**Background**
The buyer supplies mapping systems to a large maker of earthmoving machinery, which reopens prices every year. It needs a folding survey quadcopter with a stabilised LiDAR and a recovery parachute. Site crews will use it to measure earthworks.

**Goals**
- Carry 2.7 kg of payload in all, any of it on one port, at a take-off mass of 9 kg at most.
- Hover for half an hour with the LiDAR running, on an average of 1 kW.
- Lift up to 44 N with each rotor.
- Fold by hand, without tools, to 500 mm wide over the motors.
- Point the LiDAR from level to straight down, hold it level at 25 degrees of bank, and pan 270 degrees each way.
- Come down under the parachute at 7 m/s or less. A separate radio command must be able to stop the motors.
- Change batteries in the field without tools.

**Constraints**
- Volume: 20,000 aircraft a year.
- LiDAR module, supplied by the buyer: 91 x 61.2 x 64.8 mm, 400 g, 12 V, four M3 holes in its back.
- Battery voltage: 52.8 V when full, to suit the buyer's chargers.
- Landing: 3 g at full mass, on one skid.
- Weather: rain, and down to -20 °C. Water that gets in must not stop the aircraft.
- Cost: made parts and final assembly at 600 euros an aircraft, without motors, cells, electronics and LiDAR, and 3 % less each year.
- The maker runs its own machining, presses, plastics and casting shops, a paint line and electronics assembly. Its regular suppliers cover forgings, extrusions, springs, gears, rubber, composites, castings in other metals, heat treatment and plating.

**Design reasoning**

**1. Loads**

- Hover at 9 kg: 88 N, or 22 N per rotor.
- Full lift: 44 N at the end of a 314 mm arm gives 13.8 N m at its root.
- Landing: 9 kg x 9.81 x 3 = 265 N on one skid.
- Port: 2.7 kg at 3 g = 79 N.

**2. Half an hour on 1 kW sets the propellers**

I choose 565 mm propellers. Each lifts 44 N at 4,230 rpm and 1.22 N m. Hover at 9 kg then needs 0.61 N m x 313 rad/s x 4 = 764 W at the shafts, or 900 W electrical at an assumed 85 %. A 400 mm propeller would make a smaller aircraft, but power rises with 565/400, to about 1.27 kW, so it loses. Even 533 mm would take 900 W x 565/533 = 954 W, and with about 87 W for the rest come to 1.04 kW.

The motors are direct-drive outrunners, rated 0.8 N m with a 1.4 N m peak. At 115 rpm/V they give 0.083 N m/A, so the controller's 17 A limit gives 1.4 N m. Two 688 bearings carry each shaft. The motors hang under the arms, which leaves the tips' tops free for antennas.

Two packs of 274 Wh hold 548 Wh. If one pack fails, the other's 80 A guard easily carries hover, (900 W + 87 W) / 46.2 V = 21.4 A; a single large pack would have no such reserve.

**3. Arms that pass each other**

Front and rear rotors stand 596 mm apart, which leaves 31 mm between discs. The front discs pass the gimbal's dampers at 17 mm. Open, the aircraft is 772 mm wide over its motors, so the arms must fold or come off. Removable arms would need a power connector at each root and would be loose parts on site.

Arms of 314 and 287 mm on vertical pins would collide, because the pins are only 264 mm apart lengthwise. I lean the pins 18 degrees and fold through 106 degrees. The front tips drop 93 mm and the rear tips rise 85 mm.

The lean has a price: lift now tries to fold the rear arms, with 44 N x 0.287 m x sin 18° = 3.9 N m. A spring button would hold that, but with play that grows. I use a twisting sleeve over the joint. A 6.5 degree ramp draws its 10 degree cone tight and takes up about 0.1 mm of wear. A sprung ball stops it shaking back.

The tubes are carbon fibre, 24 mm outside and 22 mm inside. Where a front tube leaves its hinge, stress is 44 N x 259 mm / 399 mm³ = 29 MPa.

**4. A body balanced between LiDAR and packs**

The LiDAR looks out best from under the nose. With its gimbal it weighs about 1.2 kg, 131 mm ahead of centre. The packs, 2.7 kg with their middle 56 mm behind centre, balance it (157 against 151 kg mm).

Carbon plates on spacers would be light, but need many cut parts and screws. The cost aim decides for moulded shells. A centre frame and belly cover in glass-filled nylon screw to both faces of the die-cast hinge roots and form a closed box. Above it, a PC-ABS body holds the computer in the nose and the flight board over the packs. The packs slide in from behind on rails. A quarter-turn latch with two 10 degree cams pushes them home.

**5. Keeping the LiDAR level**

Three direct-drive gimbal motors, rated 0.06 N m and 0.12 N m peak, avoid the play of gears. They cannot hold much imbalance: 1.1 kg only 5 mm off an axis takes 0.054 N m. So the pan axis stands 12 mm behind the tilt axis, over the centre of mass.

- **Pan and roll** carry overhung loads. For pan, 1.1 kg hanging 91 mm below bearings 8 mm apart gives about 130 N per g sideways, against a static rating of about 590 N.
- **Tilt** is held on both sides, so a shorter motor with 8 x 12 mm bearings is enough. The far bearing can slide, so the yoke cannot strain the motor's pair.
- **Pan** turns more than once, so a fixed stop cannot serve. A loose ring between pin and lug allows 323 degrees each way.

Four silicone dampers carry the port, each with a slack bolt that catches the payload if the rubber tears.

**6. Landing on one skid**

The legs splay 26 degrees. Across a strut, 265 N x sin 26° x 216 mm = 25 N m, or 93 MPa in a 20 mm carbon tube with 1 mm walls. On one end of the skid, 160 mm off, it is √(25² + (265 x 0.16 x cos 26°)²) = 46 N m, or about 170 MPa, plus twist. Two aluminium ties join the leg sockets and take the pull of the spreading legs, while the frame's deck takes the thrust. Screwed collars let the legs come off.

**7. Parachute**

A spring ejector throws a 5.5 m² canopy. At 9 kg and an assumed drag coefficient of 0.75, √(2 x 88 / (1.225 x 0.75 x 5.5)) = 5.9 m/s. The bridle passes round the body, so the shock lifts the frame from below. A train of pulses from the separate receiver or the ejector's trigger cuts the gate drivers' supply in every arm. A broken lead cannot imitate it.

**8. Leads, heat and water**

Two power wires, a control lead and a coax run inside each arm, gripped at hinge and tip and slack between. Five 1.2 mm leads pass the pan motor's hollow shaft, and three of them go on to the head. A 40 mm fan draws air through the computer's heat sink and blows it out at the roof.

Sealing every shell would add gaskets and trap heat. Instead, rain that passes the roof's slots runs by a gutter and the fan's duct to drains in the body's sides. Belly and tips have drains of their own. The boards are to be varnished, which the model doesn't show yet.

**9. Making**

- Shells, covers, sleeves, latch, battery cases, canister and blades: injection moulded, with draft, and near-even walls in the shells. The sleeves are then bored.
- Hinge roots, tongues, motor mounts, motor bases and bells, propeller hubs, leg sockets, brackets, gimbal links and head: die-cast aluminium, machined only at fitted faces, bores and threads.
- Leg ties, hub straps, damper plate and parachute plate: stamped aluminium, anodised.
- Gimbal drums and hubs, port, lock ring and leg collars: turned aluminium.
- Hinge pins and blade bolts: cold headed stainless steel. Motor shafts: turned from stainless bar, hardened and ground.
- Bungs, grommets, foot caps and dampers: compression moulded.
- Heat sink: sawn extrusion. Gaskets, foam pad and thin covers: die-cut.
- Bought: carbon tubes, frameless motors, bearings, cells, cameras, LiDAR, radio, screws.

**10. Assembly and service**

1. Build each motor, then its tip with controller, capacitors and lamp.
2. Bond the tube into its tongue, clamp on the tip.
3. Screw hinge roots, power board, ties, leg sockets and front bracket to the frame.
4. Fit the mid body, then computer, fan and flight board.
5. Slip the sleeves on the hinge roots, pin on the arms, plug in their leads, then push in the slit grommets.
6. Close nose, roof and belly. Add rear bracket, legs, dampers and port.
7. Lock in the gimbal, fit propellers and parachute, slide in the packs and screw on the latch.

Packs, legs and gimbal come off by hand. A blade needs one hex key.

**11. Check against the brief**

The lightening called for below is not yet in the model.

- **Payload with take-off mass: missed.** The budget is 8.15 kg with LiDAR and parachute, but the parts add up to an estimated 8.69 kg. Bare aircraft and packs take 6.97 kg, which leaves 2.03 kg under the limit, not 2.7 kg. The bare aircraft is 0.67 kg too heavy for that, so before release either the buyer accepts 2.03 kg, or the aircraft without its packs, 4.27 kg, must be lightened throughout by 16 %, at some cost in strength or price; whether it can be is still open. The port is laid out for 2.7 kg; its strength is to be tested.
- **Half an hour on 1 kW:** to be tested at 9 kg. I expect 900 W for the motors. The rest, with LiDAR and gimbal motors, is rated at about 78 W, which makes 87 W at an assumed 90 % in the converters. Hover then takes 900 W + 87 W = 987 W, only just under 1 kW, and half an hour of it 494 Wh of the packs' 548 Wh. If the motors prove less than 84 % efficient, they or the propellers must change before release.
- **44 N per rotor:** the propellers' 1.22 N m lies under the 1.4 N m peak but over the 0.8 N m rating, so its duration is to be tested, once the windings' heat and the hinge's strength at 13.8 N m are worked out.
- **Folded width:** met, about 450 mm over the rear motors against 500, and the sleeves turn by hand. The folded blades point outward along the arms, clear of body and legs, but they reach further, and the case must allow for them.
- **LiDAR angles:** met; 120 degrees down and 30 up, 45 of roll, 320 of pan each way against 270. Panned sideways, the tilt has to level the bank, and its 30 degrees up are enough for 25, its 120 down for 90 + 25 = 115.
- **Parachute:** 5.9 m/s and motor cut, to be tested.
- **Battery change:** met, one quarter turn.
- **LiDAR module and battery voltage:** met in size and voltage; the head holds the module by its four M3 holes, whose 40 x 44 mm spacing is assumed and needs the buyer's word, and each pack gives 52.8 V when full.
- **3 g landing:** to be tested, also on a skid's end, after the strength of tubes, bonds and tee has been calculated.
- **Rain and -20 °C:** to be tested. Cold cells give less energy, so whether the packs must be warmed first has to be worked out. Without gaskets in the shells I claim no IP number.
- **Volume:** the processes suit 20,000 a year; shells, castings and plates come from moulds, dies and presses, and the round gimbal parts from lathes. Capacity isn't shown: cycle times, cavities and machines are still to be planned.
- **Cost:** not costed; a sum against the 600 euros and a plan for the yearly 3 % are due before release. Moulded shells, near-net castings, one mount and one sleeve for all four arms, and hinge roots that serve two corners each, turned over, all serve it.
- **Weak spot:** the parachute covers the upper beacon, which must move out from under its plate.

design.py (build123d, millimetres) builds the pieces and their assembly, and ends with product, the parts list, where each made piece names the folder of its shop programs. Part 1 of 5:

FILE: design.py
"""Folding survey quadcopter with a gimballed LiDAR and a parachute canister."""

import math
from functools import cache
from types import SimpleNamespace

from build123d import *


CUT = Mode.SUBTRACT
SIDES = (1, -1)
WALL, DRAFT = 2, 1  # moulded shells
CORNER_R, RIB_R, SHUT_OFF = WALL / 2, WALL / 4, 3  # their inside corners and rib roots; the lean of an opening's edge where the mould's halves shut on each other
PITCHES = {2: 0.4, 2.5: 0.45, 3: 0.5, 4: 0.7}
CLEAR = {2: 2.4, 2.2: 2.6, 2.5: 2.9, 2.9: 3.4, 3: 3.4}
PILOT = {2.2: 1.75, 2.9: 2.3}

# Body. The nose points to -y, and z = 0 is the plane of the arms, ARM_Z above the floor.
ARM_Z = 270
NOSE_Y, SHOULDER_Y, SPLIT_Y, BULKHEAD_Y, HIP_Y, TAIL_Y = -131, -92, -88, -28.5, 112, 150
NOSE_X, BODY_X, TAIL_X, BODY_R = 34, 63, 37, 7
BELLY_Z, RIM_Z, DECK_Z, BAY_Z, EAVES_Z, ROOF_Z, PANEL_Z = -21, -14, 16, 105, 129, 139, 141
FRAME_X, FRAME_NOSE_Y, FRAME_TAIL, FRAME_WALL = 62, -130, (30, 140), 2.5
SPINE_X, SPINE_Y, TAIL_SLIDE_Y = 11.4, 131, 129.5
PANEL_X, PANEL_Y = 32, (-127, 142)
VENT_COUNT, VENT_PITCH, VENT_W, VENT_Y = 9, 6.5, 3, (-104, -48)
INTAKE, INTAKE_AT = (24, 9), (15, -118)
GILL_Y, GILL_Z, GILL_PANEL, GILL_PITCH = -50, 64, (28, 68), 7
NOSE_SCREW, NOSE_BOSS_Y, WELL_RIM = (39, 52), -100, (12.4, -125.5)
CHEEK_PANEL, SEAM = [(42, 22, 3), (58, 22, 3), (58, 91, 3), (42, 83, 3)], 0.4
DECK_PANEL, DECK_PANEL_Y, PORT_COVER, PORT_COVER_AT = (104, 19), 30, (13, 34), (42.5, 6)
SCOOP, SCOOP_Z = (33.5, 56, 104), 136.5  # the upward cameras look out of two scoops, which are open to the sides
STUD_AT, STUD_D, STUD_Y = (59, 104), 5, -104  # a small stud on each shoulder is moulded with the shell
ROOF_SCREWS = [(49, -96), (53, -10), (53, 70), (36, 134)]
FLOOR_SCREWS = [(53.5, -47), (53.5, -76), (-53.5, -47), (-53.5, -76), (0, 92), (0, 118)]
BELLY_SCREWS, DISH_SCREW = [(40, -56), (-40, -56), (40, 62), (-40, 62)], (17, -114)
BELLY_DISH = [(22, -124, 4), (22, -96, 4), (27, -84, 4), (27, 88, 4), (20, 100, 4), (20, 130, 4)]
DISH_DRAINS, DISH_DRAIN_D = [(13, -101), (13, 122)], 5  # rain that passes the hinge roots, and what condenses, leaves at both ends of the dish
SPINE_HOLE_Y, HARNESS_Y, PAYLOAD_HOLE_Y = 58, -36, -88
SPRUE_AT, SPRUE_RELIEF = (0, 20), (10, 0.8)  # a recess in the deck takes the scar of the mid body's sprue
PACK_HOLE, PACK_HOLE_AT = (17, 8.8), (43.5, -37)  # an XT60 plug drops through floor and deck on each side, and is plugged in from the belly
# Rain that passes the vents runs down the duct onto the tower's floor, which a dam parts from the wiring, and leaves by four drains
DAM_Y, DAM_H, DAM_SILL, DRAINS, DRAIN = (-40.7, -39.3), 12, 4, (-47, -77), (10, 3)
DRIP_EDGE, DRIP_Z, GUTTER, GUTTER_Z, GUTTER_FALL = (28.2, -123.1, -46.8), 135, (32.4, -126.6, -39.4), (130, 136.5), 2.5

# Sensors
EYE_D, EYE_L, EYE_BODY = 9, 3.5, (12, 4)
RANGER, RANGER_BODY = (24, 11), (28, 15, 4)
PILOT_CAM, PILOT_D, NOSE_RANGER_X, SENSOR_Z = -10, 19, 19, 111
POD_X, POD_Y, POD_D = 49, -123, 16
SIDE_EYES, SIDE_RANGER_Y, DECK_SENSOR_Z, TAIL_EYE_X = [(-76, 112), (98, 117)], 48, 117, 25
ROOF_EYE, ROOF_RANGER_Y, ROOF_BEACON_Y, BUTTON_Y = (42, 88), 100, 26, 128
BELLY_EYES_Y, BELLY_RANGER_Y, BELLY_BEACON_Y, WORK_LIGHT = (56, 120), 98, 6, (13, -40)  # the cameras look down behind the gimbal's sweep
BEACON_D = 12
CHUTE_PORT, PANEL_SOCKET, PANEL_PLUG = (-2 * VENT_PITCH, 76), (8, 5), (13, 9)  # bore and height of a socket; diameter and height of its plug

# Electronics
POWER_BOARD, POWER_Z, POWER_HOLES = (58, 150, 1.6), 6, (24, 68)
FLIGHT_BOARD, FLIGHT_AT, FLIGHT_HOLES = (90, 50, 1.6), (0, 3, 112), (40, 20)
COMPUTER, SINK_Y = (60, 42, 8), -62
SINK_L, SINK_W, SINK_H, SINK_BASE, SINK_SCREW = 96, 38, 24, 3.5, (36, 16)
SINK_FINS, FIN_T, SIDE_FIN_T, SINK_INSERT, BAFFLE, RADIO_EAR = 7, 1, 6, (4, 6), (28, 42, 0.5), 1
FAN, FAN_HOLES, FAN_THREAD, DUCT_W, DUCT_WALL = (40, 10), 32, 7.5, 42, 1.5
MODULE, RTK_AT, RADIO_AT = (30, 46, 8), (-31, 93), (SINK_SCREW[0], 1)  # the radio lies on the heat sink, beside the fan, under two of its screws
CARRIER, CARRIER_Y, ISOLATOR_T, ISOLATOR_SLOT, IMU = (44, 22, 6), 42, 3, (30, 6), (18, 16, 6)
# Where the leads meet the boards, each in its board's own frame
PACK_PLUG, PACK_POLES, ARM_PLUG, ARM_SOCKET = (5.5, PACK_HOLE_AT[1]), 7.2, (12, 58), (24, 54)
BELLY_SOCKETS = {"range": (12.5, 48), "beacon": (-12.5, 50), "light 1": (-12, -51), "light -1": (12, -51), "payload": (0, -66), "payload signals": (0, -53)}
SPINE_SOCKETS = {"power": (-4.5, 46), "signals": (4.5, 38.5)}
# The two leads between the boards pass each board in a keyhole, where a slit grommet grips them
LINK_D, LINK_GROMMET, LINK_THROAT = 3.5, (6.5, 8.5, 1.2), 4  # the grommet's waist, flange and the flange's thickness
POWER_KEYHOLES, FLIGHT_KEYHOLES = {"power": (0, 70), "signals": (0, 61)}, {"power": (-5.5, 20), "signals": (5.5, 20)}
POWER_LINK = ["+12V", "+12V", "GND", "GND", "GND", "+5V", "+5V", "+5V", "GND", "GND", "GND", "+5V_CORE"]
SIGNAL_LINK = ["GND", "CANH", "CANL", "ENABLE", "BEACON", "LIGHTS", "VOLTS", "PPS", "PAYH", "PAYL"]
FLIGHT_SOCKETS = {"power": (-26, 10), "signals": (26, 10), "computer": (-10, -20), "fan": (2, -20), "nose": (10, -20), "pack 1": (20, -20), "pack -1": (-22.5, -20),
                  "inertial 1": (17.5, 20), "inertial -1": (-17.5, 20), "radio": (30.5, -20), "rtk": (-30.5, 20), "side 1": (40, 10), "side -1": (-40, 10),
                  "tail": (29.5, 20), "roof": (-10.5, 11), "button": (-32, -20), "beacon": (12, 11), "parachute": (-38, 1)}
ESC_PADS, PHASE_PADS, ESC_SOCKET, LAMP_SOCKET = [(3.5, 4), (3.5, -4)], [(20.5, y) for y in (-6.4, 0, 6.4)], (-6, -8), (26, 6)
BANK_PADS, ARM_WIRE = [(3.5, 8.7), (3.5, -8.7)], 1.8  # plated holes
WIRE_BUSH, LINER, COIL_SLEEVE = (2.9, 4.5, 5.6), (4.9, 5.6), (3, 3.6, 5)
DRIVER_SOCKET, COIL_PADS = (6.5, -6.5), [(x, -11.5) for x in (-1.1, 0, 1.1)]

# Batteries and latch
PACK_L, PACK_H, PACK_T, PACK_LID, PACK_WALL, PACK_FLANGE = 167, 83, 58.5, 2, 1.6, 88.4
PACK_X, PACK_FRONT_Y = 11.6, -27.5
PACK_Z = (DECK_Z + BAY_Z) / 2
CELLS, PLUG, PLUG_RISE, PLUG_SCREW = (143, 72, 51), (30, 10), 9, 19
RAIL_H, RAIL_Y, RAIL_MOUTH, RAIL_FLARE, RAIL_FENCE = 2.4, (-22, 105), 126.5, 6, (37, 46)  # each rail opens into a funnel
LATCH_L, LATCH_W, LATCH_D, LATCH_HUB, LATCH_Y, LATCH_WASHER = 64, 16, 22.4, 8.7, 138.1, 0.8
LATCH_TURN, STOP_R, STOP_HALF, STOP_POCKET = 90, (7.4, 9.6), 30, 3
# Two shallow cams on the latch ride onto the packs' ends and push them home against foam pads on the bulkhead
CAM_R, CAM_D, CAM_H, CAM_SLOPE, BUMPER, BUMPER_X = 23, 15, 1, 10, (14, 3.5), 36
PLUNGER, DETENT_BALL, DETENT_R, DETENT_DEPTH = (5, 6), 4, 10, 0.9  # a sprung ball holds the latch shut and open

# Arms. In an arm's own frame x runs outward from the hinge pin.
FRONT_PIN, FRONT_SWEEP, FRONT_ARM = (85, -134), 31.5, 314
REAR_PIN, REAR_SWEEP, REAR_ARM = (82, 130), 35.5, 287
TUBE_D, TUBE_BORE, TUBE_SOCKET, TUBE_START, TUBE_END = 24, 22, 24.2, 24, -13
FOLD, PIN_LEAN = 106, 18  # the pins lean so that the folded arms pass each other
STUB_END, STUB_HALF, STUB_R, STUB_BLEND = -22, 17.2, 4.5, 12
ROOT_D, FORK_TIP, SLOT_H, HEEL, PIN_D, PIN_FLAT = 28, 17, 16, 12, 5, 13
CHEEK_END, CHEEK_H, CHEEK_Y, CHEEK_W, CHEEK_SCREWS = -50, 22, 10.4, 6.8, (-31, -45)
CHEEK_POST_D = 7  # the belly cover closes the frame to a box, and is screwed to each hinge root on four posts
# The back of each ridge is a ramp, like a piece of coarse thread. The sleeve's lugs climb it until its cone is tight on the ridges, which it is 19 degrees
# short of the stop when new: that rest takes up 0.1 mm of wear and swell in the radius. A sprung ball clicks along notches in a lug and holds it there
RIDGE_X, RIDGE_D, RIDGE_LAND, RIDGE_CONE, RIDGE_HALF, RIDGE_STOP, RAMP_ANGLE, SLEEVE_DRAW = 12, 33, 16.3, 10, 9.4, 7.4, 6.5, 0.03
RATCHET, RATCHET_BALL, RATCHET_X, RATCHET_Z, RATCHET_OUT, NOTCH_W, NOTCH_PITCH = (4, 5), 3, 9, 14.1, 0.8, 1.7, 8
NECK_X, BARREL_X, BARREL_END, BARREL_D, GRIP_RING_X = 21, 33, 55, 31, 43
SLEEVE_X, SLEEVE_L, SLEEVE_D, SLEEVE_BORE, SLEEVE_FLUTES = 8, 42, 36.4, 31.1, 10  # the bore still slides on the barrel in a frost
LUG_L, LUG_R, LUG_SPAN, LUG_LOCKED, SLEEVE_TRAVEL = RIDGE_X - SLEEVE_X, 14.3, 56, 70, BARREL_X - RIDGE_X
FOLD_RING, FOLD_GROOVE = (15, 1.5), (2.4, 1.1)  # an O-ring in the tongue's face drags on the fork and keeps a folded arm in place
TUBE_PIN, ROOT_PIN_X, ROOT_PIN_Z, TIP_PIN_X, TIP_PIN_Z = (3, 6), 37.5, 9.2, -24, -15.7  # a dowel clocks the tube at each end
ARM_LEADS = {"plus": 2.8, "minus": 2.8, "control": 1.8, "coax": 1.2}
HARNESS_D, GRIP_L, BUNG_X, BUNG_L, BUNG_R = 5.7, 3, -21, 4, 5  # the leads are gripped at both ends of the arm, and lie slack in the tube
BUNG_HOLES = {name: (ARM_LEADS[name], angle) for name, angle in (("plus", 0), ("minus", 180), ("control", 235), ("coax", 90))}
CAST_STOCK = 0.3

# Arm tips. The origin is where the rotor axis meets the arm's.
TIP_PLAN = [(-40, -15.5, 3), (22, -15.5, 8), (35, -10.5, 4), (35, 10.5, 4), (22, 15.5, 8), (-40, 15.5, 3)]
MOUNT_Z, MOUNT_FLOOR, MOUNT_WALL, CLAMP_GAP, COVER_Z, COLUMN_Z = -31, 2.5, 1.8, 1, 15, 23
GASKET_T, TIP_DRAIN, TIP_DRAINS = 1.5, (4, 1.5), (-24, -9, 18)  # a gasket of closed-cell sponge, squeezed by a third, shuts the seam; what still gets in, or condenses, leaves at the floor on both sides
CLAMP_X, CLAMP_Y, CLAMP_SEAT, CLAMP_THREAD, ESC_THREAD = (-31, -17), 16.5, 9, 9, 5
MOTOR_SCREW = 9  # four M3 on a 25 mm circle
ESC_PLAN, ESC_Z, ESC_T, ESC_SCREWS = [(-14, -12), (22, -12), (30, -8.5), (30, 8.5), (22, 12), (-14, 12)], -23, 1.6, (-10.5, 26)
# The capacitors stand on a small board over the bridge, on two pins in the controller's supply holes; the arm's wires end on that board
BANK_PLAN, BANK_RISE, BANK_PIN = [(0.5, -12), (22, -12), (29.5, -8.7), (29.5, 2.7), (18, 2.7, 1), (18, 12), (0.5, 12)], 5, (1.7, 9)
BUS_CAPACITOR, BANK_CANS, CAN_LEADS, CAN_HOLE = (10, 16), [(11.2, 6.2), (11.2, -6.2), (21.7, -6.6)], 5, 1
COOL_RIB, RIB_GAP, GAP_PAD = (12.3, -9.5, 17.2, 9.5), 2.15, 1  # the MOSFETs press a soft pad from 1.5 to this thickness on a rib of the mount
LAMP_W, LAMP_Z = 13, (-19, 15)
SEAM_DIP = (5, 17, -17)
FIN_X, FIN_TOP, FIN_FOOT_X, FIN_HALF, FIN_BEVEL, FIN_SCREW_X = 21, 83, 3, 13, 3.6, 9
RTK_X, RTK_D, RTK_TOP, RTK_TOP_D, RTK_SCREW_X = 23, 48, 63, 40, 27

# Rotor motors. z = 0 is the top of the base, and the shaft points down.
MOTOR_D, BASE_RIM, BASE_WEB, BASE_HUB_D, BASE_HUB, SPOKES = 67, 4.5, 3.2, 34, 6, 6
STATOR_D, STATOR_BORE, STATOR_Z, STATOR_H, ROTOR_COILS, SLOTS, POLES = 60, 21, -8.5, 10, 2.2, 24, 28
ROTOR_BEARING, ROTOR_BEARING_Z, LIP_D = (8, 16, 5), (-9, -21), 14.4  # 688 with C3 clearance, one from each end against a lip between them
RING_Z, RING_BORE, BELL_Z, BELL_BOSS_D, SHAFT_Z = (-24, -5.5), 64.6, -28, 14, (-32, -1.8)
HUB_PLATE, HUB_T, HUB_RECESS, HUB_SCREW, POST_D, PIVOT_R = 5, 8, 4.3, 13, 16, 21
BOLT_D, BOLT_PILOT, BOLT_RUN_OUT, PAD_T, BOLT_GRIP = 6, 2, 0.9, 1.6, 10.6  # the bolt's shoulder stands in a bored seat in the hub
EYE_T, NECK_W, NECK_X0, STRAP_W = 4.5, 18, 13, 13
# Blade stations: span, leading edge, trailing edge, height of the stacking line, pitch angle, thickness, fullness.
# The stacking line cones upward, so that the blade's own pull cancels the bending of its lift at every speed.
BLADE = [(9, 8.3, -8.3, 0, 0, 4.2, 1), (16, 8.8, -9, 0, 0, 4.3, 1), (24, 9.8, -12.5, -0.1, 5, 4.4, 0.8), (34, 11.5, -21, 0, 15, 4.4, 0.4), (48, 14, -31, 0.3, 23, 4.2, 0.1),
         (72, 15.9, -37.1, 1, 23, 3.8, 0), (104, 15.4, -33.9, 2.1, 18.5, 3.4, 0), (142, 13.2, -28.1, 3.7, 14.5, 2.9, 0), (180, 11.1, -22.3, 5.5, 12, 2.4, 0),
         (218, 9, -15.9, 7.4, 10, 2, 0), (245, 7.4, -11.1, 8.9, 9, 1.7, 0), (255.5, 5.8, -9, 9.4, 8.8, 1.5, 0), (261.5, 1.6, -6.9, 9.5, 8.6, 1.3, 0)]
STACKING = 0.45  # share of the chord ahead of the stacking line
BLADE_EDGE = 1  # the trailing edge is blunt so that the mould fills
BLADE_STOP = 180 - math.degrees(math.asin((NECK_W + POST_D) / 2 / PIVOT_R))
BLADE_FOLDS = (76, -109)  # from the spread position
PAIR_HEADINGS = (124, 255, -76, 153)

# Legs. In a leg's own frame z runs up the strut.
SKID_X, SKID_L, SKID_D, FOOT_D, FOOT_L = 190, 332, 18, 24, 20
LEG_SPLAY, STRUT_D, STRUT_Z = 26, 20, (12, 256)
TEE_L, TEE_H = 46, 42
COLLAR_D, COLLAR_Z, MOUTH_Z, SEAT_Z, SOCKET_D, LEG_THREAD = 28, 216, 246, 259, 31, (26, 1.5)
FERRULE_D, KEY, COLLAR_RING_Z = 23.6, (6, 18, 10.5), 238  # the key enters before the collar's thread can catch
SHOULDER_X, SHOULDER_Z, LEG_HALF, LEG_FLANGE_X, LEG_SCREWS = 88, 13, 26, 31, [(39, 20.5), (56, 20.5), (39, -20.5), (56, -20.5)]
TIE_W, TIE_AT, LEG_SEATS = 11, LEG_SCREWS[0], (5, 3.6)  # two straps tie the leg sockets together

# Gimbal mount
PAN_Y, SHEET_T, PLATE_T, BEND_R, SLOPE = -131, 2.28, 3.04, 3.5, 45
DAMPER_X, DAMPER_Z, DAMPER_SPAN, DAMPER_HEAD, DAMPER_HOLE, DAMPER_BORE, PAD_D = 62, -61, 16, 2.6, 8, 3.8, 18
DROP_WASHER, DROP_SLACK, DROP_LIP = (3.2, 12, 1), 2, (2.92, 1.8)  # a bolt hangs in each damper's upper lip, and catches the payload if the rubber lets go
BAR_W, BAR_T, FOOT_BAR, FOOT_SCREW_X, STRUT_TOP_X, CROSSBAR = 6, 5, 7, 10, 18, 44
WEB_W, HEEL_REACH = 5, 12  # a web under each strut deepens toward a heel, which bears this far from the foot's middle
REAR_TOP_X, REAR_CROSSBAR = 56, 44  # the rear struts stand on feet under the front stubs, screwed into the hinge roots
PLATE_Z, SOCKET_SCREW = -56, 16
PORT_THREAD, PORT_L, PORT_PILOT, RING_D = (45, 1), 10, 22, 49

# Gimbal motors. z = 0 is the outer face of the rotor hub.
DRUM_D, DRUM_BORE, DRUM_SCREW_R = 40, 30.4, 17.4
HUB_FACE, HUB_SCREW_R, HOLLOW_D, JOURNAL_D = 2.4, 13, 5.5, 7.98
STACK_Z, GIMBAL_COILS, SMALL_RING_BORE, FIRST_BEARING_Z = 4.3, 1.1, 37.6, 3.8


def gimbal_motor(bearing, span, stack):
    """The sizes that follow from a motor's bearings and their distance, and from its stator's bore, outside and height."""
    clip, web = FIRST_BEARING_Z + span + bearing[2], STACK_Z + stack[2] + 1.4
    return SimpleNamespace(bearing=bearing, places=(FIRST_BEARING_Z, FIRST_BEARING_Z + span), stack=stack, clip=clip, web=web, hub_end=clip + 2.2, ledge=clip + 2.5,
                           length=clip + 4.2, ring=(1.2, web - 0.5), pin_z=web + 2.3)


# Tilt runs on MR128 bearings. Pan and roll carry overhung loads, and share a longer motor with two 688 that lie further apart
SMALL, ROLL = gimbal_motor((8, 12, 3.5), 5, (15, 33, 4)), gimbal_motor(ROTOR_BEARING, 8, (19, 33, 6))
DRUM_L, LINER_L, ROLL_LINER_L = SMALL.length, 17, 21.5
STOP_PIN, PAN_PIN_OUT, ROLL_PIN_OUT, OVERRUN = (2, 6), 1.6, 3, 3  # each axis meets a stop a little past the controller's range
STOP_RING_D, STOP_RING_H, STOP_REBATE, PAN_LUG = 46.2, 16.4, (21.85, 3, ROLL.pin_z - 1.4), (4, 20.25, 21.7, 2.6)  # a loose ring lets the pan stop after more than a turn
DRIVER_D, DRIVER_T, DRIVER_SCREW_R = 30, 1, 11.8
ENCODER_RING, ENCODER_R = (8.05, 15, 1.2), 6.5  # a low-field angle sensor reads the ring magnet through the board, just inside its rim

# Gimbal links and sensor head. The origin is where the roll and tilt axes cross.
HEAD_Z, PAN_AXIS_Y = -178.5, 12  # the pan axis stands over the centre of mass of all that it turns
HEAD_X, HEAD_PAD_X, HEAD_WALL, HEAD_DRAFT = 34.5, 35.5, 1.8, 1.1
HEAD_FRONT, CHIN_FRONT, HEAD_SPLIT, HEAD_BACK = -52, -46, 30, 47
HEAD_TOP, CHIN_Z, HEAD_BOTTOM = 44, -29, -54
WINDOW, LIDAR, LIDAR_Z = (60, 61, 1.5), (61.2, 91, 64.8), 7.5
MAPPER_AT, LOCATOR_AT, HEAD_SCREWS = (-11, -39), (16, -39), [(29.9, 39.4), (-29.9, 39.4), (28.4, -49.4), (-28.4, -49.4)]
LIDAR_SCREW, HEAD_THREAD, BAR_THREAD = (20, 22), 6, 6
CARD_PORT, CARD_PORT_Z, TILT_POST_R, TILT_POST_D, TILT_POST_X = (18, 7), -33, 28, 5, 47
YOKE_X, YOKE_Y, YOKE_T, YOKE_H, YOKE_BAR_X, YOKE_SCREW_Z = 55, 70, 7, 23, 44, 6.5
PAN_FACE_Z, PAN_DISC, PAN_KNEE_Z, PAN_ARM_W, PAN_ARM_T = 83, 4, 46, 24, 9
LONG_COVER, SHORT_COVER = (71, 21, 0.5), (46, 21, 0.5)  # over the cable channels
YOKE_WAY = 5
ROLL_FACE_Y = YOKE_Y + YOKE_T
PAN_ARM_Y = ROLL_FACE_Y + ROLL.length
PAN_RANGE, ROLL_RANGE, TILT_RANGE = (-320, 320), (-45, 45), (-30, 120)

# Parachute
CHUTE_Y, CHUTE_Z, CHUTE_BOSS, CHUTE_PLATE = 4, 148, (42, 32), (72, -34, 62)
CAN_D, CAN_H, LID_H, LID_SKIRT, LID_FACETS, EJECTOR_SCREW = 76, 94, 16, 6, 10, 16
BEAD, BEAD_RAMP, BEADS, BEAD_SPAN, RISER_ANGLE, RISER_NOTCH = 0.6, 35, 3, 16, 10, 10.5
CAN_SPRUE_Y, SPRUE_HOLE = 10, 6  # a hole in the plate takes the scar of the canister's sprue
RECEIVER, RECEIVER_AT, WHIP_H, LEAD_HOLE = (40, 14, 26), (-4, 53), 118, 6


# ---------------------------------------------------------------- sketches and tool bodies

def tan(degrees):
    return math.tan(math.radians(degrees))


def polar(radius, degrees):
    return radius * math.cos(math.radians(degrees)), radius * math.sin(math.radians(degrees))


def ring_of(radius, count, first=0):
    return [polar(radius, first + 360 * k / count) for k in range(count)]


def four(x, y, about=(0, 0)):
    return [(about[0] + i * x, about[1] + j * y) for i in SIDES for j in SIDES]


def paired(points):
    """Each point and its mirror image across x = 0."""
    return [(side * p[0], *p[1:]) for p in points for side in SIDES]


def mirrored(half):
    """The corners of an outline from those on its +x side."""
    return [*half, *[(-c[0], *c[1:]) for c in reversed(half)]]


def rect(x0, y0, x1, y1, radius=0):
    return [(x0, y0, radius), (x1, y0, radius), (x1, y1, radius), (x0, y1, radius)]


def centred(width, height, radius=0, at=(0, 0)):
    return rect(at[0] - width / 2, at[1] - height / 2, at[0] + width / 2, at[1] + height / 2, radius)


def turning(corners):
    """For each corner, counter-clockwise: its place, its radius and the directions into it and out of it."""
    if sum(a[0] * b[1] - a[1] * b[0] for a, b in zip(corners, [*corners[1:], corners[0]])) < 0:
        corners = corners[::-1]
    points = [Vector(c[0], c[1]) for c in corners]
    return [(p, c[2] if len(c) > 2 else 0, (p - points[k - 1]).normalized(), (points[(k + 1) % len(points)] - p).normalized())
            for k, (p, c) in enumerate(zip(points, corners))]


def inset(corners, by):
    """The same outline, moved inward."""
    moved = []
    for p, radius, a, b in turning(corners):
        q = p + (Vector(-a.Y, a.X) + Vector(-b.Y, b.X)) * (by / (1 + a.dot(b)))
        moved.append((q.X, q.Y, max(radius - math.copysign(1, a.cross(b).Z) * by, 1) if radius else 0))
    return moved


def outline(corners, plane=Plane.XY):
    """A sketch through corners (u, v) or (u, v, radius)."""
    arcs = []
    for p, radius, a, b in turning(corners):
        half = math.acos(max(-1, min(1, a.dot(b)))) / 2
        reach = radius * math.tan(half)
        arcs.append((p - a * reach, p + (b - a).normalized() * radius * (1 / math.cos(half) - 1), p + b * reach) if reach > 1e-6 else (p, p, p))
    edges = []
    for (start, middle, end), (following, _, _) in zip(arcs, [*arcs[1:], arcs[0]]):
        if (end - start).length > 1e-6:
            edges.append(Edge.make_three_point_arc(start, middle, end))
        if (following - end).length > 1e-6:
            edges.append(Edge.make_line(end, following))
    return Face(Wire(edges)).transform_shape(plane.reverse_transform)


def drafted(corners, start, end, angle=0, plane=Plane.XY):
    """An outline extruded from start to end along the plane's normal, narrowing by the draft angle."""
    base, way = plane.offset(start), plane.z_dir * math.copysign(1, end - start)
    solid = Solid.extrude(outline(corners, base), plane.z_dir * (end - start))
    walls = [f for f in solid.faces() if abs(f.normal_at().dot(way)) < 0.5]
    return solid.draft(walls, Plane(base.origin, z_dir=way), angle) if angle else solid


def level_edges(shape, z):
    return [edge for edge in shape.edges() if all(abs(edge.position_at(u).Z - z) < 1e-3 for u in (0, 0.5, 1))]


def rounded(solid, *levels, radius=CORNER_R):
    """The room in a shell, with its edges at these heights filleted."""
    return solid.fillet(radius, [edge for z in levels for edge in level_edges(solid, z)])


def hollow_edges(solid):
    """The edges at which two faces meet in a sharp inside corner."""
    found = []
    for edge in solid.edges():
        point, faces = edge.position_at(0.5), [face for face in solid.faces() if edge in face.edges()]
        step = faces[0].normal_at(point) - faces[-1].normal_at(point)
        if step.length > 0.5 and solid.is_inside(point + step * 0.03):
            found.append(edge)
    return found


def post(diameter, start, end, angle=0, plane=Plane.XY):
    """A round boss or core pin from start to end, narrowing by the draft angle."""
    base = Plane(plane.offset(start).origin, x_dir=plane.x_dir, z_dir=plane.z_dir * math.copysign(1, end - start))
    length = abs(end - start)
    return Solid.make_cone(diameter / 2, diameter / 2 - length * tan(angle), length, base) if angle else Solid.make_cylinder(diameter / 2, length, base)


def section(points):
    """The half section (radius, z) of a round piece."""
    return outline(points, Plane.XZ)


def spun(points):
    return Solid.revolve(section(points), 360, Axis.Z)


def tapped(size, depth):
    """A blind thread down from z = 0, with its core hole three pitches deeper."""
    core, floor = (size - PITCHES[size]) / 2, -depth - 3 * PITCHES[size]
    return spun([(0, 1), (size / 2, 1), (size / 2, -depth), (core, -depth), (core, floor), (0, floor - core / tan(59))])


def blind(diameter, depth):
    """A hole down from z = 0 that ends in the drill's point."""
    r = diameter / 2
    return spun([(0, 1), (r, 1), (r, -depth), (0, -depth - r / tan(59))])


def sector(inner, outer, first, last):
    """The corners of a lug between two radii and two angles."""
    return [polar(inner, first), polar(outer, first), polar(outer, last), polar(inner, last)]


def countersunk(size, depth):
    """A clearance hole down from z = 0 for an ISO 10642 screw."""
    head, bore = 1.12 * size, CLEAR[size] / 2
    return spun([(0, 1), (head, 1), (head, 0), (bore, bore - head), (bore, -depth), (0, -depth)])


def facing(point, normal, across=None):
    """A place whose z points along the normal."""
    return Plane(point, x_dir=across, z_dir=normal).location


FRONT = Plane((0, 0, 0), x_dir=(1, 0, 0), z_dir=(0, -1, 0))  # u = x, v = z, toward the nose
ALONG = Plane.YZ  # u = y, v = z, along +x
OVER = Rot(180, 0, 0)


# ---------------------------------------------------------------- body

# Heading, pin, length, whether the root lies upside down, and its hand
ARMS = [(-FRONT_SWEEP, FRONT_PIN, FRONT_ARM, 0, -1), (180 + FRONT_SWEEP, (-FRONT_PIN[0], FRONT_PIN[1]), FRONT_ARM, 180, 1),
        (REAR_SWEEP, REAR_PIN, REAR_ARM, 180, -1), (180 - REAR_SWEEP, (-REAR_PIN[0], REAR_PIN[1]), REAR_ARM, 0, 1)]
STUBS = [Pos(*pin) * Rot(0, 0, heading) for heading, pin, *_ in ARMS]


def on_stub(arm, x, y):
    return tuple((STUBS[arm] * Pos(x, y)).position)[:2]


def stub_meets(arm, edge, axis, value):
    """Where a stub's side meets the line x = value (axis 0) or y = value (axis 1)."""
    a, b = on_stub(arm, 0, edge), on_stub(arm, 1, edge)
    return on_stub(arm, (value - a[axis]) / (b[axis] - a[axis]), edge)


FRAME_PLAN = mirrored([(*stub_meets(0, -STUB_HALF, 1, FRAME_NOSE_Y), 8), on_stub(0, STUB_END, -STUB_HALF), on_stub(0, STUB_END, STUB_HALF),
                       (*stub_meets(0, STUB_HALF, 0, FRAME_X), 5), (*stub_meets(2, -STUB_HALF, 0, FRAME_X), 5), on_stub(2, STUB_END, -STUB_HALF),
                       on_stub(2, STUB_END, STUB_HALF), (*on_stub(2, STUB_END - 13, STUB_HALF), 3), (*FRAME_TAIL, 8)])
ROOT_SCREWS = [on_stub(arm, x, side * CHEEK_Y) for arm in range(4) for x in CHEEK_SCREWS for side in SIDES]
REAR_SCREWS = [on_stub(arm, CHEEK_SCREWS[0], side * CHEEK_Y) for arm in range(2) for side in SIDES]  # these hold the rear bracket too
STUB_SCREWS = [place for place in ROOT_SCREWS if place not in REAR_SCREWS]
BODY_PLAN = mirrored([(NOSE_X, NOSE_Y, BODY_R), (BODY_X, SHOULDER_Y, BODY_R), (BODY_X, HIP_Y, BODY_R), (TAIL_X, TAIL_Y, BODY_R)])
TRAY_PLAN = mirrored([(BODY_X, SPLIT_Y), (BODY_X, HIP_Y, BODY_R), (TAIL_X, TAIL_Y, BODY_R)])
TOWER_PLAN = mirrored([(BODY_X, SPLIT_Y), (BODY_X, BULKHEAD_Y, 5)])
SPINE_PLAN = rect(-SPINE_X, BULKHEAD_Y - 20, SPINE_X, SPINE_Y, 5)
ROOF_PLAN = mirrored([(NOSE_X - 2, NOSE_Y + 2, 5), (BODY_X - 11, SHOULDER_Y + 1, 5), (BODY_X - 11, HIP_Y - 2, 5), (TAIL_X - 4, TAIL_Y - 6, 5)])
PANEL_PLAN = rect(-PANEL_X, PANEL_Y[0], PANEL_X, PANEL_Y[1], 6)
UNDER_DECK = DECK_Z - FRAME_WALL
FRAME_NOSE = facing((0, FRAME_NOSE_Y - RIM_Z * tan(DRAFT), 0), (0, -1, tan(DRAFT)), (1, 0, 0))


def on_wall(x, y, z, normal):
    """A place on the leaning wall of the upper body, below the point (x, y) of its eaves; its x lies level."""
    out = Vector(*normal)
    return facing(Vector(x, y, z) - out * (EAVES_Z - z) * tan(DRAFT), out - Vector(0, 0, tan(DRAFT)), (-out.Y, out.X, 0))


def square_to(place):
    """The upright plane through a place on a wall, in which a slide forms its openings."""
    normal = Plane(place).z_dir
    return Plane(place.position, x_dir=Plane(place).x_dir, z_dir=(normal.X, normal.Y, 0))


WALL_EYES = [*[on_wall(side * BODY_X, y, z, (side, 0)) for side in SIDES for y, z in SIDE_EYES],
             *[on_wall(side * TAIL_EYE_X, TAIL_Y, DECK_SENSOR_Z, (0, 1)) for side in SIDES]]
WALL_RANGERS = [*[on_wall(side * BODY_X, SIDE_RANGER_Y, DECK_SENSOR_Z, (side, 0)) for side in SIDES], on_wall(0, TAIL_Y, DECK_SENSOR_Z, (0, 1))]
GILLS = [on_wall(side * BODY_X, GILL_Y, GILL_Z, (side, 0)) for side in SIDES]
BAY_PLUGS = [on_wall(side * (PACK_X + PLUG_RISE), BULKHEAD_Y, PACK_Z, (0, 1)) for side in SIDES]
NOSE_CAM, NOSE_RANGER = (on_wall(x, NOSE_Y, SENSOR_Z, (0, -1)) for x in (PILOT_CAM, NOSE_RANGER_X))
SINK_POSTS, FLIGHT_POSTS, POWER_POSTS = four(*SINK_SCREW, (0, SINK_Y)), four(*FLIGHT_HOLES, FLIGHT_AT), four(*POWER_HOLES)
CHUTE_POSTS = four(*CHUTE_BOSS, (0, CHUTE_Y))
HARNESS_HOLE = centred(22, 6, 2.8, (0, HARNESS_Y))
PACK_HOLES = [centred(*PACK_HOLE, 1, place) for place in paired([PACK_HOLE_AT])]
SPINE_HOLE = centred(11, 40, 3, (0, SPINE_HOLE_Y))
RANGER_HOLE = centred(RANGER[0] + 0.4, RANGER[1] + 0.4, RANGER[1] / 2 + 0.2)


def leg_shoulder(side, wall=0):
    """The sloping housing over a leg socket."""
    foot = rect(side * (FRAME_X - 8), wall - 17, side * (SHOULDER_X - wall), 17 - wall, 7 - wall)
    crown = rect(side * (FRAME_X - 8), wall - 13, side * (FRAME_X + 9 - wall), 13 - wall, 7 - wall)
    rows = [(foot, RIM_Z), (inset(foot, 0.04), RIM_Z + 2.5 - wall / 3), (crown, SHOULDER_Z - wall)]
    return Solid.make_loft([outline(plan, Plane.XY.offset(z)).outer_wire() for plan, z in rows], ruled=True)


def frame_room():
    return [rounded(drafted(inset(FRAME_PLAN, FRAME_WALL), RIM_Z, UNDER_DECK, DRAFT), UNDER_DECK, radius=FRAME_WALL / 2),
            *[rounded(leg_shoulder(side, FRAME_WALL), SHOULDER_Z - FRAME_WALL, radius=FRAME_WALL / 2) for side in SIDES]]


def stub_mouth():
    return drafted(centred(8, 2 * (STUB_HALF - FRAME_WALL), at=(STUB_END - 2, 0)), RIM_Z, UNDER_DECK, DRAFT)


def stub_end():
    """What lies beyond a stub's end, which leans back so that the mould can shut across its mouth"""
    side_view = [(STUB_END, RIM_Z), (STUB_END + 3, RIM_Z), (STUB_END + 3, DECK_Z), (STUB_END - (DECK_Z - RIM_Z) * tan(SHUT_OFF), DECK_Z)]
    return drafted(side_view, -STUB_HALF - 1, STUB_HALF + 1, plane=FRONT)


def stub_blends():
    """The upper edges of a stub are round at its mouth, and run out toward the body."""
    edge, top = STUB_HALF - (DECK_Z - RIM_Z) * tan(DRAFT) + 0.1, DECK_Z + 0.1

    def corner(side, radius, x):
        corners = [(edge - radius - 1, top + 1), (edge - radius - 1, top), (edge, top, radius), (edge, top - radius - 1), (edge + 1, top - radius - 1), (edge + 1, top + 1)]
        return outline([(side * c[0], *c[1:]) for c in corners], ALONG.offset(x)).outer_wire()

    return [Solid.make_loft([corner(side, STUB_R, STUB_END), corner(side, 0.2, STUB_END - STUB_BLEND)], ruled=True) for side in SIDES]


def rail(side, mouth, fence):
    """The outer battery rail. A fence runs outward from its funnel, so that a pack which misses goes no further."""
    x, (start, bend) = PACK_X + PACK_LID + 0.3, RAIL_Y
    corners = [(x, start), (x, bend), (x + RAIL_FLARE, mouth + 2), (fence, mouth + 2), (fence, mouth), (x + RAIL_FLARE + 1.6, mouth), (x + 2, bend - 0.3), (x + 2, start)]
    return [(side * u, v) for u, v in corners]


# Each leg screw's place, the end of its boss and the seat of its head; the inner bosses stand on the ties
LEG_BOSSES = [(at, RIM_Z + SHEET_T, RIM_Z + LEG_SEATS[0]) if abs(at[0]) == TIE_AT[0] else (at, RIM_Z, RIM_Z + LEG_SEATS[1]) for at in paired(LEG_SCREWS)]


def leg_counterbores():
    return [post(7.2, DECK_Z, seat, DRAFT).moved(Pos(*at)) for at, _, seat in LEG_BOSSES]


def make_centre_frame():
    with BuildPart() as frame:
        add(drafted(FRAME_PLAN, RIM_Z, DECK_Z, DRAFT))
        add([leg_shoulder(side) for side in SIDES])
        add(frame_room(), mode=CUT)
        with Locations(*STUBS):  # open ends for the hinge roots
            add([stub_mouth(), stub_end(), *stub_blends()], mode=CUT)
        with Locations(*ROOT_SCREWS):
            add(post(8.6, UNDER_DECK, CHEEK_H / 2, DRAFT))
            add([post(6.2, DECK_Z, UNDER_DECK + 0.3, DRAFT), post(CLEAR[3], DECK_Z, 0)], mode=CUT)
        add([post(10.6, UNDER_DECK, end, DRAFT).moved(Pos(*at)) for at, end, _ in LEG_BOSSES])
        with Locations(*four((LEG_SCREWS[0][0] + LEG_SCREWS[1][0]) / 2, TIE_AT[1])):  # a web makes each pair of bosses one wall
            add(drafted(centred(10, 2.4), UNDER_DECK, RIM_Z + SHEET_T + 1, 0.7))
        add(leg_counterbores(), mode=CUT)
        with Locations(*paired(LEG_SCREWS)):
            add(post(CLEAR[3], 0, RIM_Z), mode=CUT)
        with Locations(*FLOOR_SCREWS):
            add(post(6.6, UNDER_DECK, DECK_Z - 9, DRAFT))
            add(post(PILOT[2.9], DECK_Z, DECK_Z - 9), mode=CUT)
        for places, end in ((POWER_POSTS, POWER_Z), (BELLY_SCREWS, RIM_Z), (paired([DISH_SCREW]), BELLY_Z + WALL)):
            with Locations(*places):
                add(post(6.8, UNDER_DECK, end, DRAFT))
                add(post(PILOT[2.9], end, end + 9.2), mode=CUT)
                if end < 0:  # the long bosses are cored out from the deck
                    add(post(4.2, DECK_Z, end + 10.7, DRAFT), mode=CUT)
        with Locations(SPRUE_AT):
            add(post(SPRUE_RELIEF[0], DECK_Z, DECK_Z - SPRUE_RELIEF[1], 30), mode=CUT)
        # battery rails
        for side in SIDES:
            inner = [(PACK_X - 1.7, RAIL_Y[0]), (PACK_X - 0.2, RAIL_Y[0]), (PACK_X - 0.2, RAIL_MOUTH), (PACK_X - 3.2, RAIL_MOUTH + 11), (PACK_X - 4.7, RAIL_MOUTH + 11), (PACK_X - 1.7, RAIL_MOUTH)]
            add([drafted(plan, DECK_Z, DECK_Z + RAIL_H, DRAFT) for plan in ([(side * x, y) for x, y in inner], rail(side, RAIL_MOUTH, RAIL_FENCE[0]))])
        for x0, x1 in paired_spans((PACK_X - 0.1, PACK_X + PACK_LID + 2.3)):  # end stops
            add(drafted(rect(x0, PACK_FRONT_Y - 2, x1, PACK_FRONT_Y), DECK_Z, DECK_Z + RAIL_H, DRAFT))
        # harness ways and the holes for the front bracket
        for hole in (HARNESS_HOLE, SPINE_HOLE, *PACK_HOLES):
            extrude(outline(hole, Plane.XY.offset(UNDER_DECK)), FRAME_WALL, mode=CUT)
        with Locations(*paired([(FOOT_SCREW_X, 0, 0)])):
            add(post(CLEAR[3], -FRAME_NOSE_Y + 1, -FRAME_NOSE_Y - 4, plane=FRONT), mode=CUT)
    return frame.part


def paired_spans(*spans):
    return [(side * a, side * b) for a, b in spans for side in SIDES]


def make_leg_tie():
    """A landing spreads the legs; the tie takes the pull, and the deck the thrust."""
    with BuildPart() as tie:
        with BuildSketch():
            SlotCenterToCenter(2 * TIE_AT[0], TIE_W)
            with Locations(*paired([(TIE_AT[0], 0)])):
                Circle(1.6, mode=CUT)
        extrude(amount=SHEET_T)
    return tie.part


def belly_room():
    return rounded(drafted(mirrored(BELLY_DISH), RIM_Z, BELLY_Z + WALL, 10), BELLY_Z + WALL)

def make_belly_cover():
    under = RIM_Z - WALL
    with BuildPart() as cover:
        extrude(outline(FRAME_PLAN, Plane.XY.offset(under)), WALL)
        add(drafted(inset(mirrored(BELLY_DISH), -3), under, BELLY_Z, 10))
        fillet(cover.faces().filter_by(Plane.XY).sort_by(Axis.Z)[1].inner_wires()[0].edges(), CORNER_R)
        add(belly_room(), mode=CUT)
        for side in SIDES:  # room for the leg sockets
            extrude(outline(rect(side * (LEG_FLANGE_X - 0.5), -LEG_HALF - 0.5, side * SHOULDER_X, LEG_HALF + 0.5, 3), Plane.XY.offset(BELLY_Z)), RIM_Z - BELLY_Z, mode=CUT)
        with Locations(*ROOT_SCREWS):
            add(post(CHEEK_POST_D, RIM_Z, -CHEEK_H / 2, DRAFT))
        with Locations(*ROOT_SCREWS, *BELLY_SCREWS, *paired([DISH_SCREW])):
            add(post(CLEAR[3], BELLY_Z, 0), mode=CUT)
        with BuildSketch(Plane.XY.offset(BELLY_Z)):
            with Locations(*[(0, y) for y in BELLY_EYES_Y]):
                Circle(EYE_D / 2 + 0.2)
            with Locations((0, BELLY_BEACON_Y), (0, PAYLOAD_HOLE_Y), *paired([WORK_LIGHT])):
                Circle(BEACON_D / 2 + 0.2)
            with Locations((0, BELLY_RANGER_Y)):
                add(outline(RANGER_HOLE))
            with Locations(*paired(DISH_DRAINS)):
                Circle(DISH_DRAIN_D / 2)
        extrude(amount=WALL, mode=CUT)
    return cover.part


def upper_body(wall=0):
    """Rear deck, nose tower and the spine between the batteries; with a wall, the room inside them."""
    return [drafted(inset(plan, wall), EAVES_Z, floor + wall, DRAFT) for plan, floor in ((TRAY_PLAN, BAY_Z), (TOWER_PLAN, DECK_Z), (SPINE_PLAN, DECK_Z))]


def bay_corners():
    """Deck, spine and bulkhead, filleted where they meet round the batteries."""
    tray, _, spine = upper_body()
    bays = (tray + spine + drafted(rect(5 - BODY_X, SPLIT_Y + 5, BODY_X - 5, BULKHEAD_Y), EAVES_Z, DECK_Z, DRAFT)).solid()
    return bays.fillet(CORNER_R, [edge for edge in hollow_edges(bays) if edge.center().Y > BULKHEAD_Y - 3])


def body_room():
    """The room in the upper body, with its corners filleted."""
    _, tower, spine = upper_body(WALL)
    tray = drafted(inset(mirrored([(BODY_X, BULKHEAD_Y - 20), *TRAY_PLAN[1:3]]), WALL), EAVES_Z, BAY_Z + WALL, DRAFT)
    front = tower.faces().sort_by(Axis.Y)[0].edges().sort_by(SortBy.LENGTH)[:2]
    return [rounded(tray, BAY_Z + WALL), tower.fillet(CORNER_R, [*level_edges(tower, DECK_Z + WALL), *front]), rounded(spine, DECK_Z + WALL)]


REAR = Plane((0, 0, PACK_Z), x_dir=(-1, 0, 0), z_dir=(0, 1, 0))
LATCH_FACE = LATCH_WASHER + PAD_T
PLUNGER_SEAT = REAR.offset(LATCH_Y + LATCH_FACE - 0.2).location * Pos(0, -DETENT_R)
STOP_INNER, STOP_OUTER = ([polar(r, 90 + k * STOP_HALF) for k in ks] for r, ks in zip(STOP_R, ((1, -1), (-1, 0, 1))))


def dam_plan():
    (front, back), (x, y), (length, width) = DAM_Y, PACK_HOLE_AT, PACK_HOLE
    thick, x0, x1, y0 = back - front, x - length / 2 - 0.2, x + length / 2 + 0.2, y - width / 2 - 0.1
    return mirrored([(x0 - thick, front), (x0 - thick, y0 - thick), (x1 + thick, y0 - thick), (x1 + thick, front), (BODY_X - 3, front),
                     (BODY_X - 3, back), (x1, back), (x1, y0), (x0, y0), (x0, back)])


def make_mid_body():
    tray, floor = BAY_Z + WALL, DECK_Z + WALL
    with BuildPart() as body:
        add([upper_body()[1], bay_corners()])
        for place in WALL_EYES:
            add(post(15, -1, 1.2, 20, Plane(place)))
        for place in GILLS:
            add(drafted(centred(*GILL_PANEL, 6), -1, 1, 20, Plane(place)))
        for side in SIDES:
            add(drafted(centred(*DECK_PANEL, 3), -1, SEAM, 20, Plane(on_wall(side * BODY_X, DECK_PANEL_Y, DECK_SENSOR_Z, (side, 0)))))
        with Locations(*paired([(NOSE_SCREW[0], 0, NOSE_SCREW[1])])):
            add(post(6.6, -SPLIT_Y - 2, -NOSE_BOSS_Y, DRAFT, FRONT))
        for x, y in paired(ROOF_SCREWS[:1]):  # lugs for the front of the top cover
            loft([outline(rect(x - half, EAVES_Z - 3.2 - half, x + half, EAVES_Z), FRONT.offset(-at)) for half, at in ((3, SPLIT_Y + 1), (2.7, y - 2.8))])
        add(post(10, SPINE_Y - 2, LATCH_Y, DRAFT, REAR))
        add(drafted([(0, 0), *STOP_OUTER], LATCH_Y, SPINE_Y - 2, -DRAFT, REAR))  # the latch's stop, on its rib
        add(drafted([*STOP_INNER, *STOP_OUTER], LATCH_Y, LATCH_Y + LATCH_FACE + STOP_POCKET - 0.4, DRAFT, REAR))
        add(post(PLUNGER[0] + 2.7, 0, SPINE_Y - 2 - PLUNGER_SEAT.position.Y, -DRAFT, Plane(PLUNGER_SEAT)))
        add(body_room(), mode=CUT)
        tail_draft = drafted([(TAIL_SLIDE_Y, BAY_Z), (TAIL_Y, BAY_Z), (TAIL_Y, BAY_Z + 0.3)], -BODY_X, BODY_X, plane=ALONG)
        add(tail_draft - drafted(inset(SPINE_PLAN, -CORNER_R), EAVES_Z, DECK_Z), mode=CUT)  # draft under the tail
        add([drafted(rail(side, RAIL_MOUTH, RAIL_FENCE[1]), BAY_Z, BAY_Z - RAIL_H, DRAFT) for side in SIDES])
        # the dam, which steps round the holes for the packs' plugs, with a sill where the computer's leads cross it
        add(drafted(dam_plan(), floor, floor + DAM_H, DRAFT))
        add(drafted(rect(-13, DAM_Y[0] - 1, 13, DAM_Y[1] + 1), floor + DAM_H, floor + DAM_SILL, 3), mode=CUT)
        # bosses
        for places, start, end, screw in ((paired(ROOF_SCREWS[1:]), tray, EAVES_Z, 2.2), (FLIGHT_POSTS, tray, FLIGHT_AT[2], 2.2)):
            with Locations(*places):
                add(post(2.2 * screw + 0.8, start, end, DRAFT))
                add(post(PILOT[screw], end, max(end - 8, start - 0.8)), mode=CUT)
        with Locations(*SINK_POSTS):
            add(post(2 * SINK_INSERT[0], floor, floor + COMPUTER[2], DRAFT))
            add(post(SINK_INSERT[0], floor + COMPUTER[2], floor + 0.5), mode=CUT)
        with Locations(*paired(ROOF_SCREWS[:1])):
            add(post(PILOT[2.2], EAVES_Z, EAVES_Z - 5), mode=CUT)
        with Locations(*paired([(NOSE_SCREW[0], 0, NOSE_SCREW[1])])):
            add(post(PILOT[2.9], -NOSE_BOSS_Y, -NOSE_BOSS_Y - 9, plane=FRONT), mode=CUT)
        add([post(5, LATCH_Y, SPINE_Y - 1.2, plane=REAR), post(PLUNGER[0] - 0.04, 0, -PLUNGER[1], plane=Plane(PLUNGER_SEAT))], mode=CUT)
        # openings
        for side in SIDES:
            add([drafted(centred(*DRAIN, 0.8, (y, floor + DRAIN[1] / 2)), side * BODY_X, side * (BODY_X - 5), DRAFT, ALONG) for y in DRAINS], mode=CUT)
        for place in WALL_EYES:
            add(post(EYE_D + 0.4, 2, -3, plane=square_to(place)), mode=CUT)
        for place in WALL_RANGERS:
            add(drafted(RANGER_HOLE, 1, -3, plane=square_to(place)), mode=CUT)
        for place in GILLS:
            for k in (-1, 0, 1):
                add(drafted(centred(VENT_W + 0.5, GILL_PANEL[1] - 14, 1.5, (k * GILL_PITCH, 0)), 2, -3.5, DRAFT, square_to(place)), mode=CUT)
        for place in BAY_PLUGS:
            add(drafted(centred(PLUG[1] + 0.6, PLUG[0] + 0.6, 1), 1, -3, plane=square_to(place)), mode=CUT)
            with Locations(*[square_to(place).location * Pos(0, side * PLUG_SCREW, side * PLUG_SCREW * tan(DRAFT)) for side in SIDES]):
                add(countersunk(2, 3), mode=CUT)
        add(drafted(rect(-30, 66, 30, EAVES_Z - 8, 6), -SPLIT_Y + 1, -SPLIT_Y - 5, plane=FRONT), mode=CUT)
        with BuildSketch(Plane.XY.offset(DECK_Z)):
            add([outline(hole) for hole in (HARNESS_HOLE, SPINE_HOLE, *PACK_HOLES)])
            with Locations(*FLOOR_SCREWS):
                Circle(CLEAR[2.9] / 2)
        extrude(amount=WALL, mode=CUT)
    return body.part


NOSE_SPLIT = Plane((0, SPLIT_Y, EAVES_Z), z_dir=(0, -1, -tan(DRAFT)))
POD_PLANES = [FRONT.shift_origin((side * POD_X, 0, SENSOR_Z)) for side in SIDES]
CHEEK = Vector(SHOULDER_Y - NOSE_Y, NOSE_X - BODY_X).normalized()
POD_ROOTS = [on_wall(side * POD_X, NOSE_Y - (POD_X - NOSE_X) * CHEEK.X / CHEEK.Y, SENSOR_Z, (side * CHEEK.X, CHEEK.Y)) for side in SIDES]
WELL_PLANES = [FRONT.shift_origin((side * NOSE_SCREW[0], 0, NOSE_SCREW[1])) for side in SIDES]
STUD_PLANES = [FRONT.shift_origin((x, 0, z)) for x, z in paired([STUD_AT])]
# Behind the shoulders the inside of the front shell opens a little, so that the mould can shut above and below it
NOSE_ROOM = inset(mirrored([*BODY_PLAN[:2], (BODY_X + 20 * tan(SHUT_OFF), SHOULDER_Y + 20)]), WALL)


def pod_rooms():
    rooms = [post(POD_D - 3, -POD_Y - WALL, -POD_Y - 34, -7.5, plane) for plane in POD_PLANES]
    return [room.fillet(RIB_R, room.edges().sort_by(Axis.Y)[:1]) for room in rooms]


def nose_room():
    """The room behind the nose, filleted round the two screw wells that stand in it."""
    well = post(11, -NOSE_BOSS_Y, -NOSE_Y, -3, WELL_PLANES[0])
    room = (drafted(NOSE_ROOM, EAVES_Z, DECK_Z, DRAFT) - [well, well.mirror(Plane.YZ)]).solid()
    roots = [edge for edge in room.edges() if edge.geom_type not in (GeomType.LINE, GeomType.CIRCLE) and abs(edge.center().Z - NOSE_SCREW[1]) < 8]
    return room.fillet(CORNER_R, roots)


def make_front_shell():
    with BuildPart() as shell:
        add(drafted(BODY_PLAN, EAVES_Z, DECK_Z, DRAFT))
        sunk = drafted(inset(BODY_PLAN, SEAM), EAVES_Z, DECK_Z, DRAFT)
        add([drafted([(side * x, z, r) for x, z, r in CHEEK_PANEL], -SPLIT_Y, -NOSE_Y, -DRAFT, FRONT) - sunk for side in SIDES], mode=CUT)
        add([drafted(centred(40, 33, 12), -0.5, 1.2, 62, Plane(place)) for place in POD_ROOTS])
        add([post(WELL_RIM[0], -WELL_RIM[1], -NOSE_BOSS_Y + 10, -7, plane) for plane in WELL_PLANES])
        add([post(POD_D, -POD_Y, -POD_Y - 31, -8, plane) for plane in POD_PLANES])
        add([post(STUD_D, -STUD_Y, -SHOULDER_Y, -2, plane) for plane in STUD_PLANES])
        add([post(STUD_D - 2.2, -STUD_Y, -STUD_Y - 1, 5, plane) for plane in STUD_PLANES], mode=CUT)
        add(post(PILOT_D + 9, -1, 1.5, 25, Plane(NOSE_CAM)))
        add(drafted(centred(RANGER[1] + 6, RANGER[0] + 6, RANGER[1] / 2 + 3), -1, 1.2, 25, Plane(NOSE_RANGER)))
        add(nose_room(), mode=CUT)
        add(pod_rooms(), mode=CUT)
        split(bisect_by=NOSE_SPLIT)
        add([post(7, -NOSE_BOSS_Y + WALL, -NOSE_Y, -3, plane) for plane in WELL_PLANES], mode=CUT)
        add([post(CLEAR[2.9], -NOSE_BOSS_Y, -NOSE_Y, plane=plane) for plane in WELL_PLANES], mode=CUT)
        add([post(EYE_D + 0.4, -POD_Y, -POD_Y - WALL, plane=plane) for plane in POD_PLANES], mode=CUT)
        add(post(PILOT_D + 0.6, 3, -3, DRAFT, square_to(NOSE_CAM)), mode=CUT)
        add(drafted(centred(RANGER[1] + 0.6, RANGER[0] + 0.6, RANGER[1] / 2 + 0.3), 3, -3, DRAFT, square_to(NOSE_RANGER)), mode=CUT)
    return shell.part


def roof(wall=0):
    """The top cover's outside; with a wall, the room under it."""
    lip = EAVES_Z + 2.5 - wall / 2
    bevel = [outline(inset(BODY_PLAN, wall + 0.1), Plane.XY.offset(lip)), outline(inset(ROOF_PLAN, wall / 2), Plane.XY.offset(ROOF_Z - wall))]
    scoops = [drafted(inset(rect(side * SCOOP[0], SCOOP[1], side * 2 * BODY_X, SCOOP[2], 6), -wall), PANEL_Z, SCOOP_Z - wall, 20) for side in SIDES]
    hood = (drafted(inset(BODY_PLAN, wall + 0.1), lip, EAVES_Z, -2) + Solid.make_loft([f.outer_wire() for f in bevel], ruled=True) - scoops).solid()
    panel = drafted(inset(PANEL_PLAN, wall + 1), ROOF_Z - wall, PANEL_Z - wall, 20)
    return [rounded(hood, lip, ROOF_Z - wall), rounded(panel, PANEL_Z - wall)] if wall else [hood, panel]


ROOF_SEAT = EAVES_Z + WALL


def make_top_cover():
    with BuildPart() as cover:
        add(roof())
        outside = cover.part
        add(roof(WALL), mode=CUT)
        add([post(8.2, EAVES_Z, PANEL_Z, -2, Plane((x, y, 0))) & outside for x, y in paired(ROOF_SCREWS)])
        with Locations(*paired(ROOF_SCREWS)):
            add([post(5, ROOF_SEAT, PANEL_Z, -2), post(CLEAR[2.2], EAVES_Z, PANEL_Z)], mode=CUT)
        with Locations(*CHUTE_POSTS):
            add([post(7, ROOF_Z, CHUTE_Z, DRAFT), *[drafted(centred(*rib), ROOF_Z, CHUTE_Z - 1, DRAFT) for rib in ((15, 1.5), (1.5, 15))]])
            add(post(PILOT[2.9] + 0.1, CHUTE_Z, ROOF_Z - 0.5, 0.6), mode=CUT)
        vented = rect(-DRIP_EDGE[0], DRIP_EDGE[1], DRIP_EDGE[0], DRIP_EDGE[2], 2)  # a drip edge round the vents hangs into the duct's gutter
        rib = inset(vented, -1.3)
        add(drafted(rib, PANEL_Z - WALL, DRIP_Z, DRAFT) - rounded(drafted(vented, PANEL_Z - WALL, DRIP_Z, -DRAFT), PANEL_Z - WALL, radius=RIB_R))
        foot = outline(rib, Plane.XY.offset(ROOF_Z - WALL))
        fillet([edge for edge in level_edges(cover.part, ROOF_Z - WALL) if edge.distance_to(foot) < 1e-3 and edge.center().Y < DRIP_EDGE[2]], RIB_R)
        with Locations(*paired([ROOF_EYE])):
            add(post(EYE_D + 4, SCOOP_Z, SCOOP_Z + 1.5, 20))
        with Locations(*paired([PORT_COVER_AT])):
            add(drafted(centred(*PORT_COVER, 2), ROOF_Z, ROOF_Z + 2 * SEAM, 25))
        # ribbed panel: slots over the fan, shallow grooves behind them
        with BuildSketch(Plane.XY.offset(PANEL_Z)):
            with Locations((0, sum(VENT_Y) / 2)), GridLocations(VENT_PITCH, 0, VENT_COUNT, 1):
                SlotOverall(VENT_Y[1] - VENT_Y[0], VENT_W, rotation=90)
            with Locations(*paired([INTAKE_AT])):
                RectangleRounded(*INTAKE, 1)
            with Locations((0, ROOF_BEACON_Y), (0, BUTTON_Y), CHUTE_PORT):
                Circle(BEACON_D / 2 + 0.2)
            with Locations((0, ROOF_RANGER_Y)):
                add(outline(RANGER_HOLE))
        extrude(amount=-WALL, mode=CUT)
        with BuildSketch(Plane.XY.offset(PANEL_Z)):
            with Locations((0, (VENT_Y[1] + 3 + ROOF_RANGER_Y - 10) / 2)), GridLocations(VENT_PITCH, 0, VENT_COUNT, 1):
                Rectangle(1.6, ROOF_RANGER_Y - VENT_Y[1] - 13)
            with Locations((0, ROOF_BEACON_Y), CHUTE_PORT):
                Rectangle(3.2 * VENT_PITCH, 20, mode=CUT)
        extrude(amount=-0.6, mode=CUT)
        with Locations(*paired([ROOF_EYE])):
            add(post(EYE_D + 0.5, ROOF_Z, SCOOP_Z - WALL, DRAFT), mode=CUT)
    return cover.part


def sink_profile():
    """Thin fins along the air stream, between two thick ones that take the screws."""
    gap = (SINK_W - 2 * SIDE_FIN_T - SINK_FINS * FIN_T) / (SINK_FINS + 1)
    corners = [(-SINK_W / 2, SINK_H), (-SINK_W / 2, 0), (SINK_W / 2, 0), (SINK_W / 2, SINK_H)]
    for k in range(SINK_FINS + 1):
        y = SINK_W / 2 - SIDE_FIN_T - k * (gap + FIN_T)
        corners += [(y, SINK_H), (y, SINK_BASE), (y - gap, SINK_BASE), (y - gap, SINK_H)]
    return corners
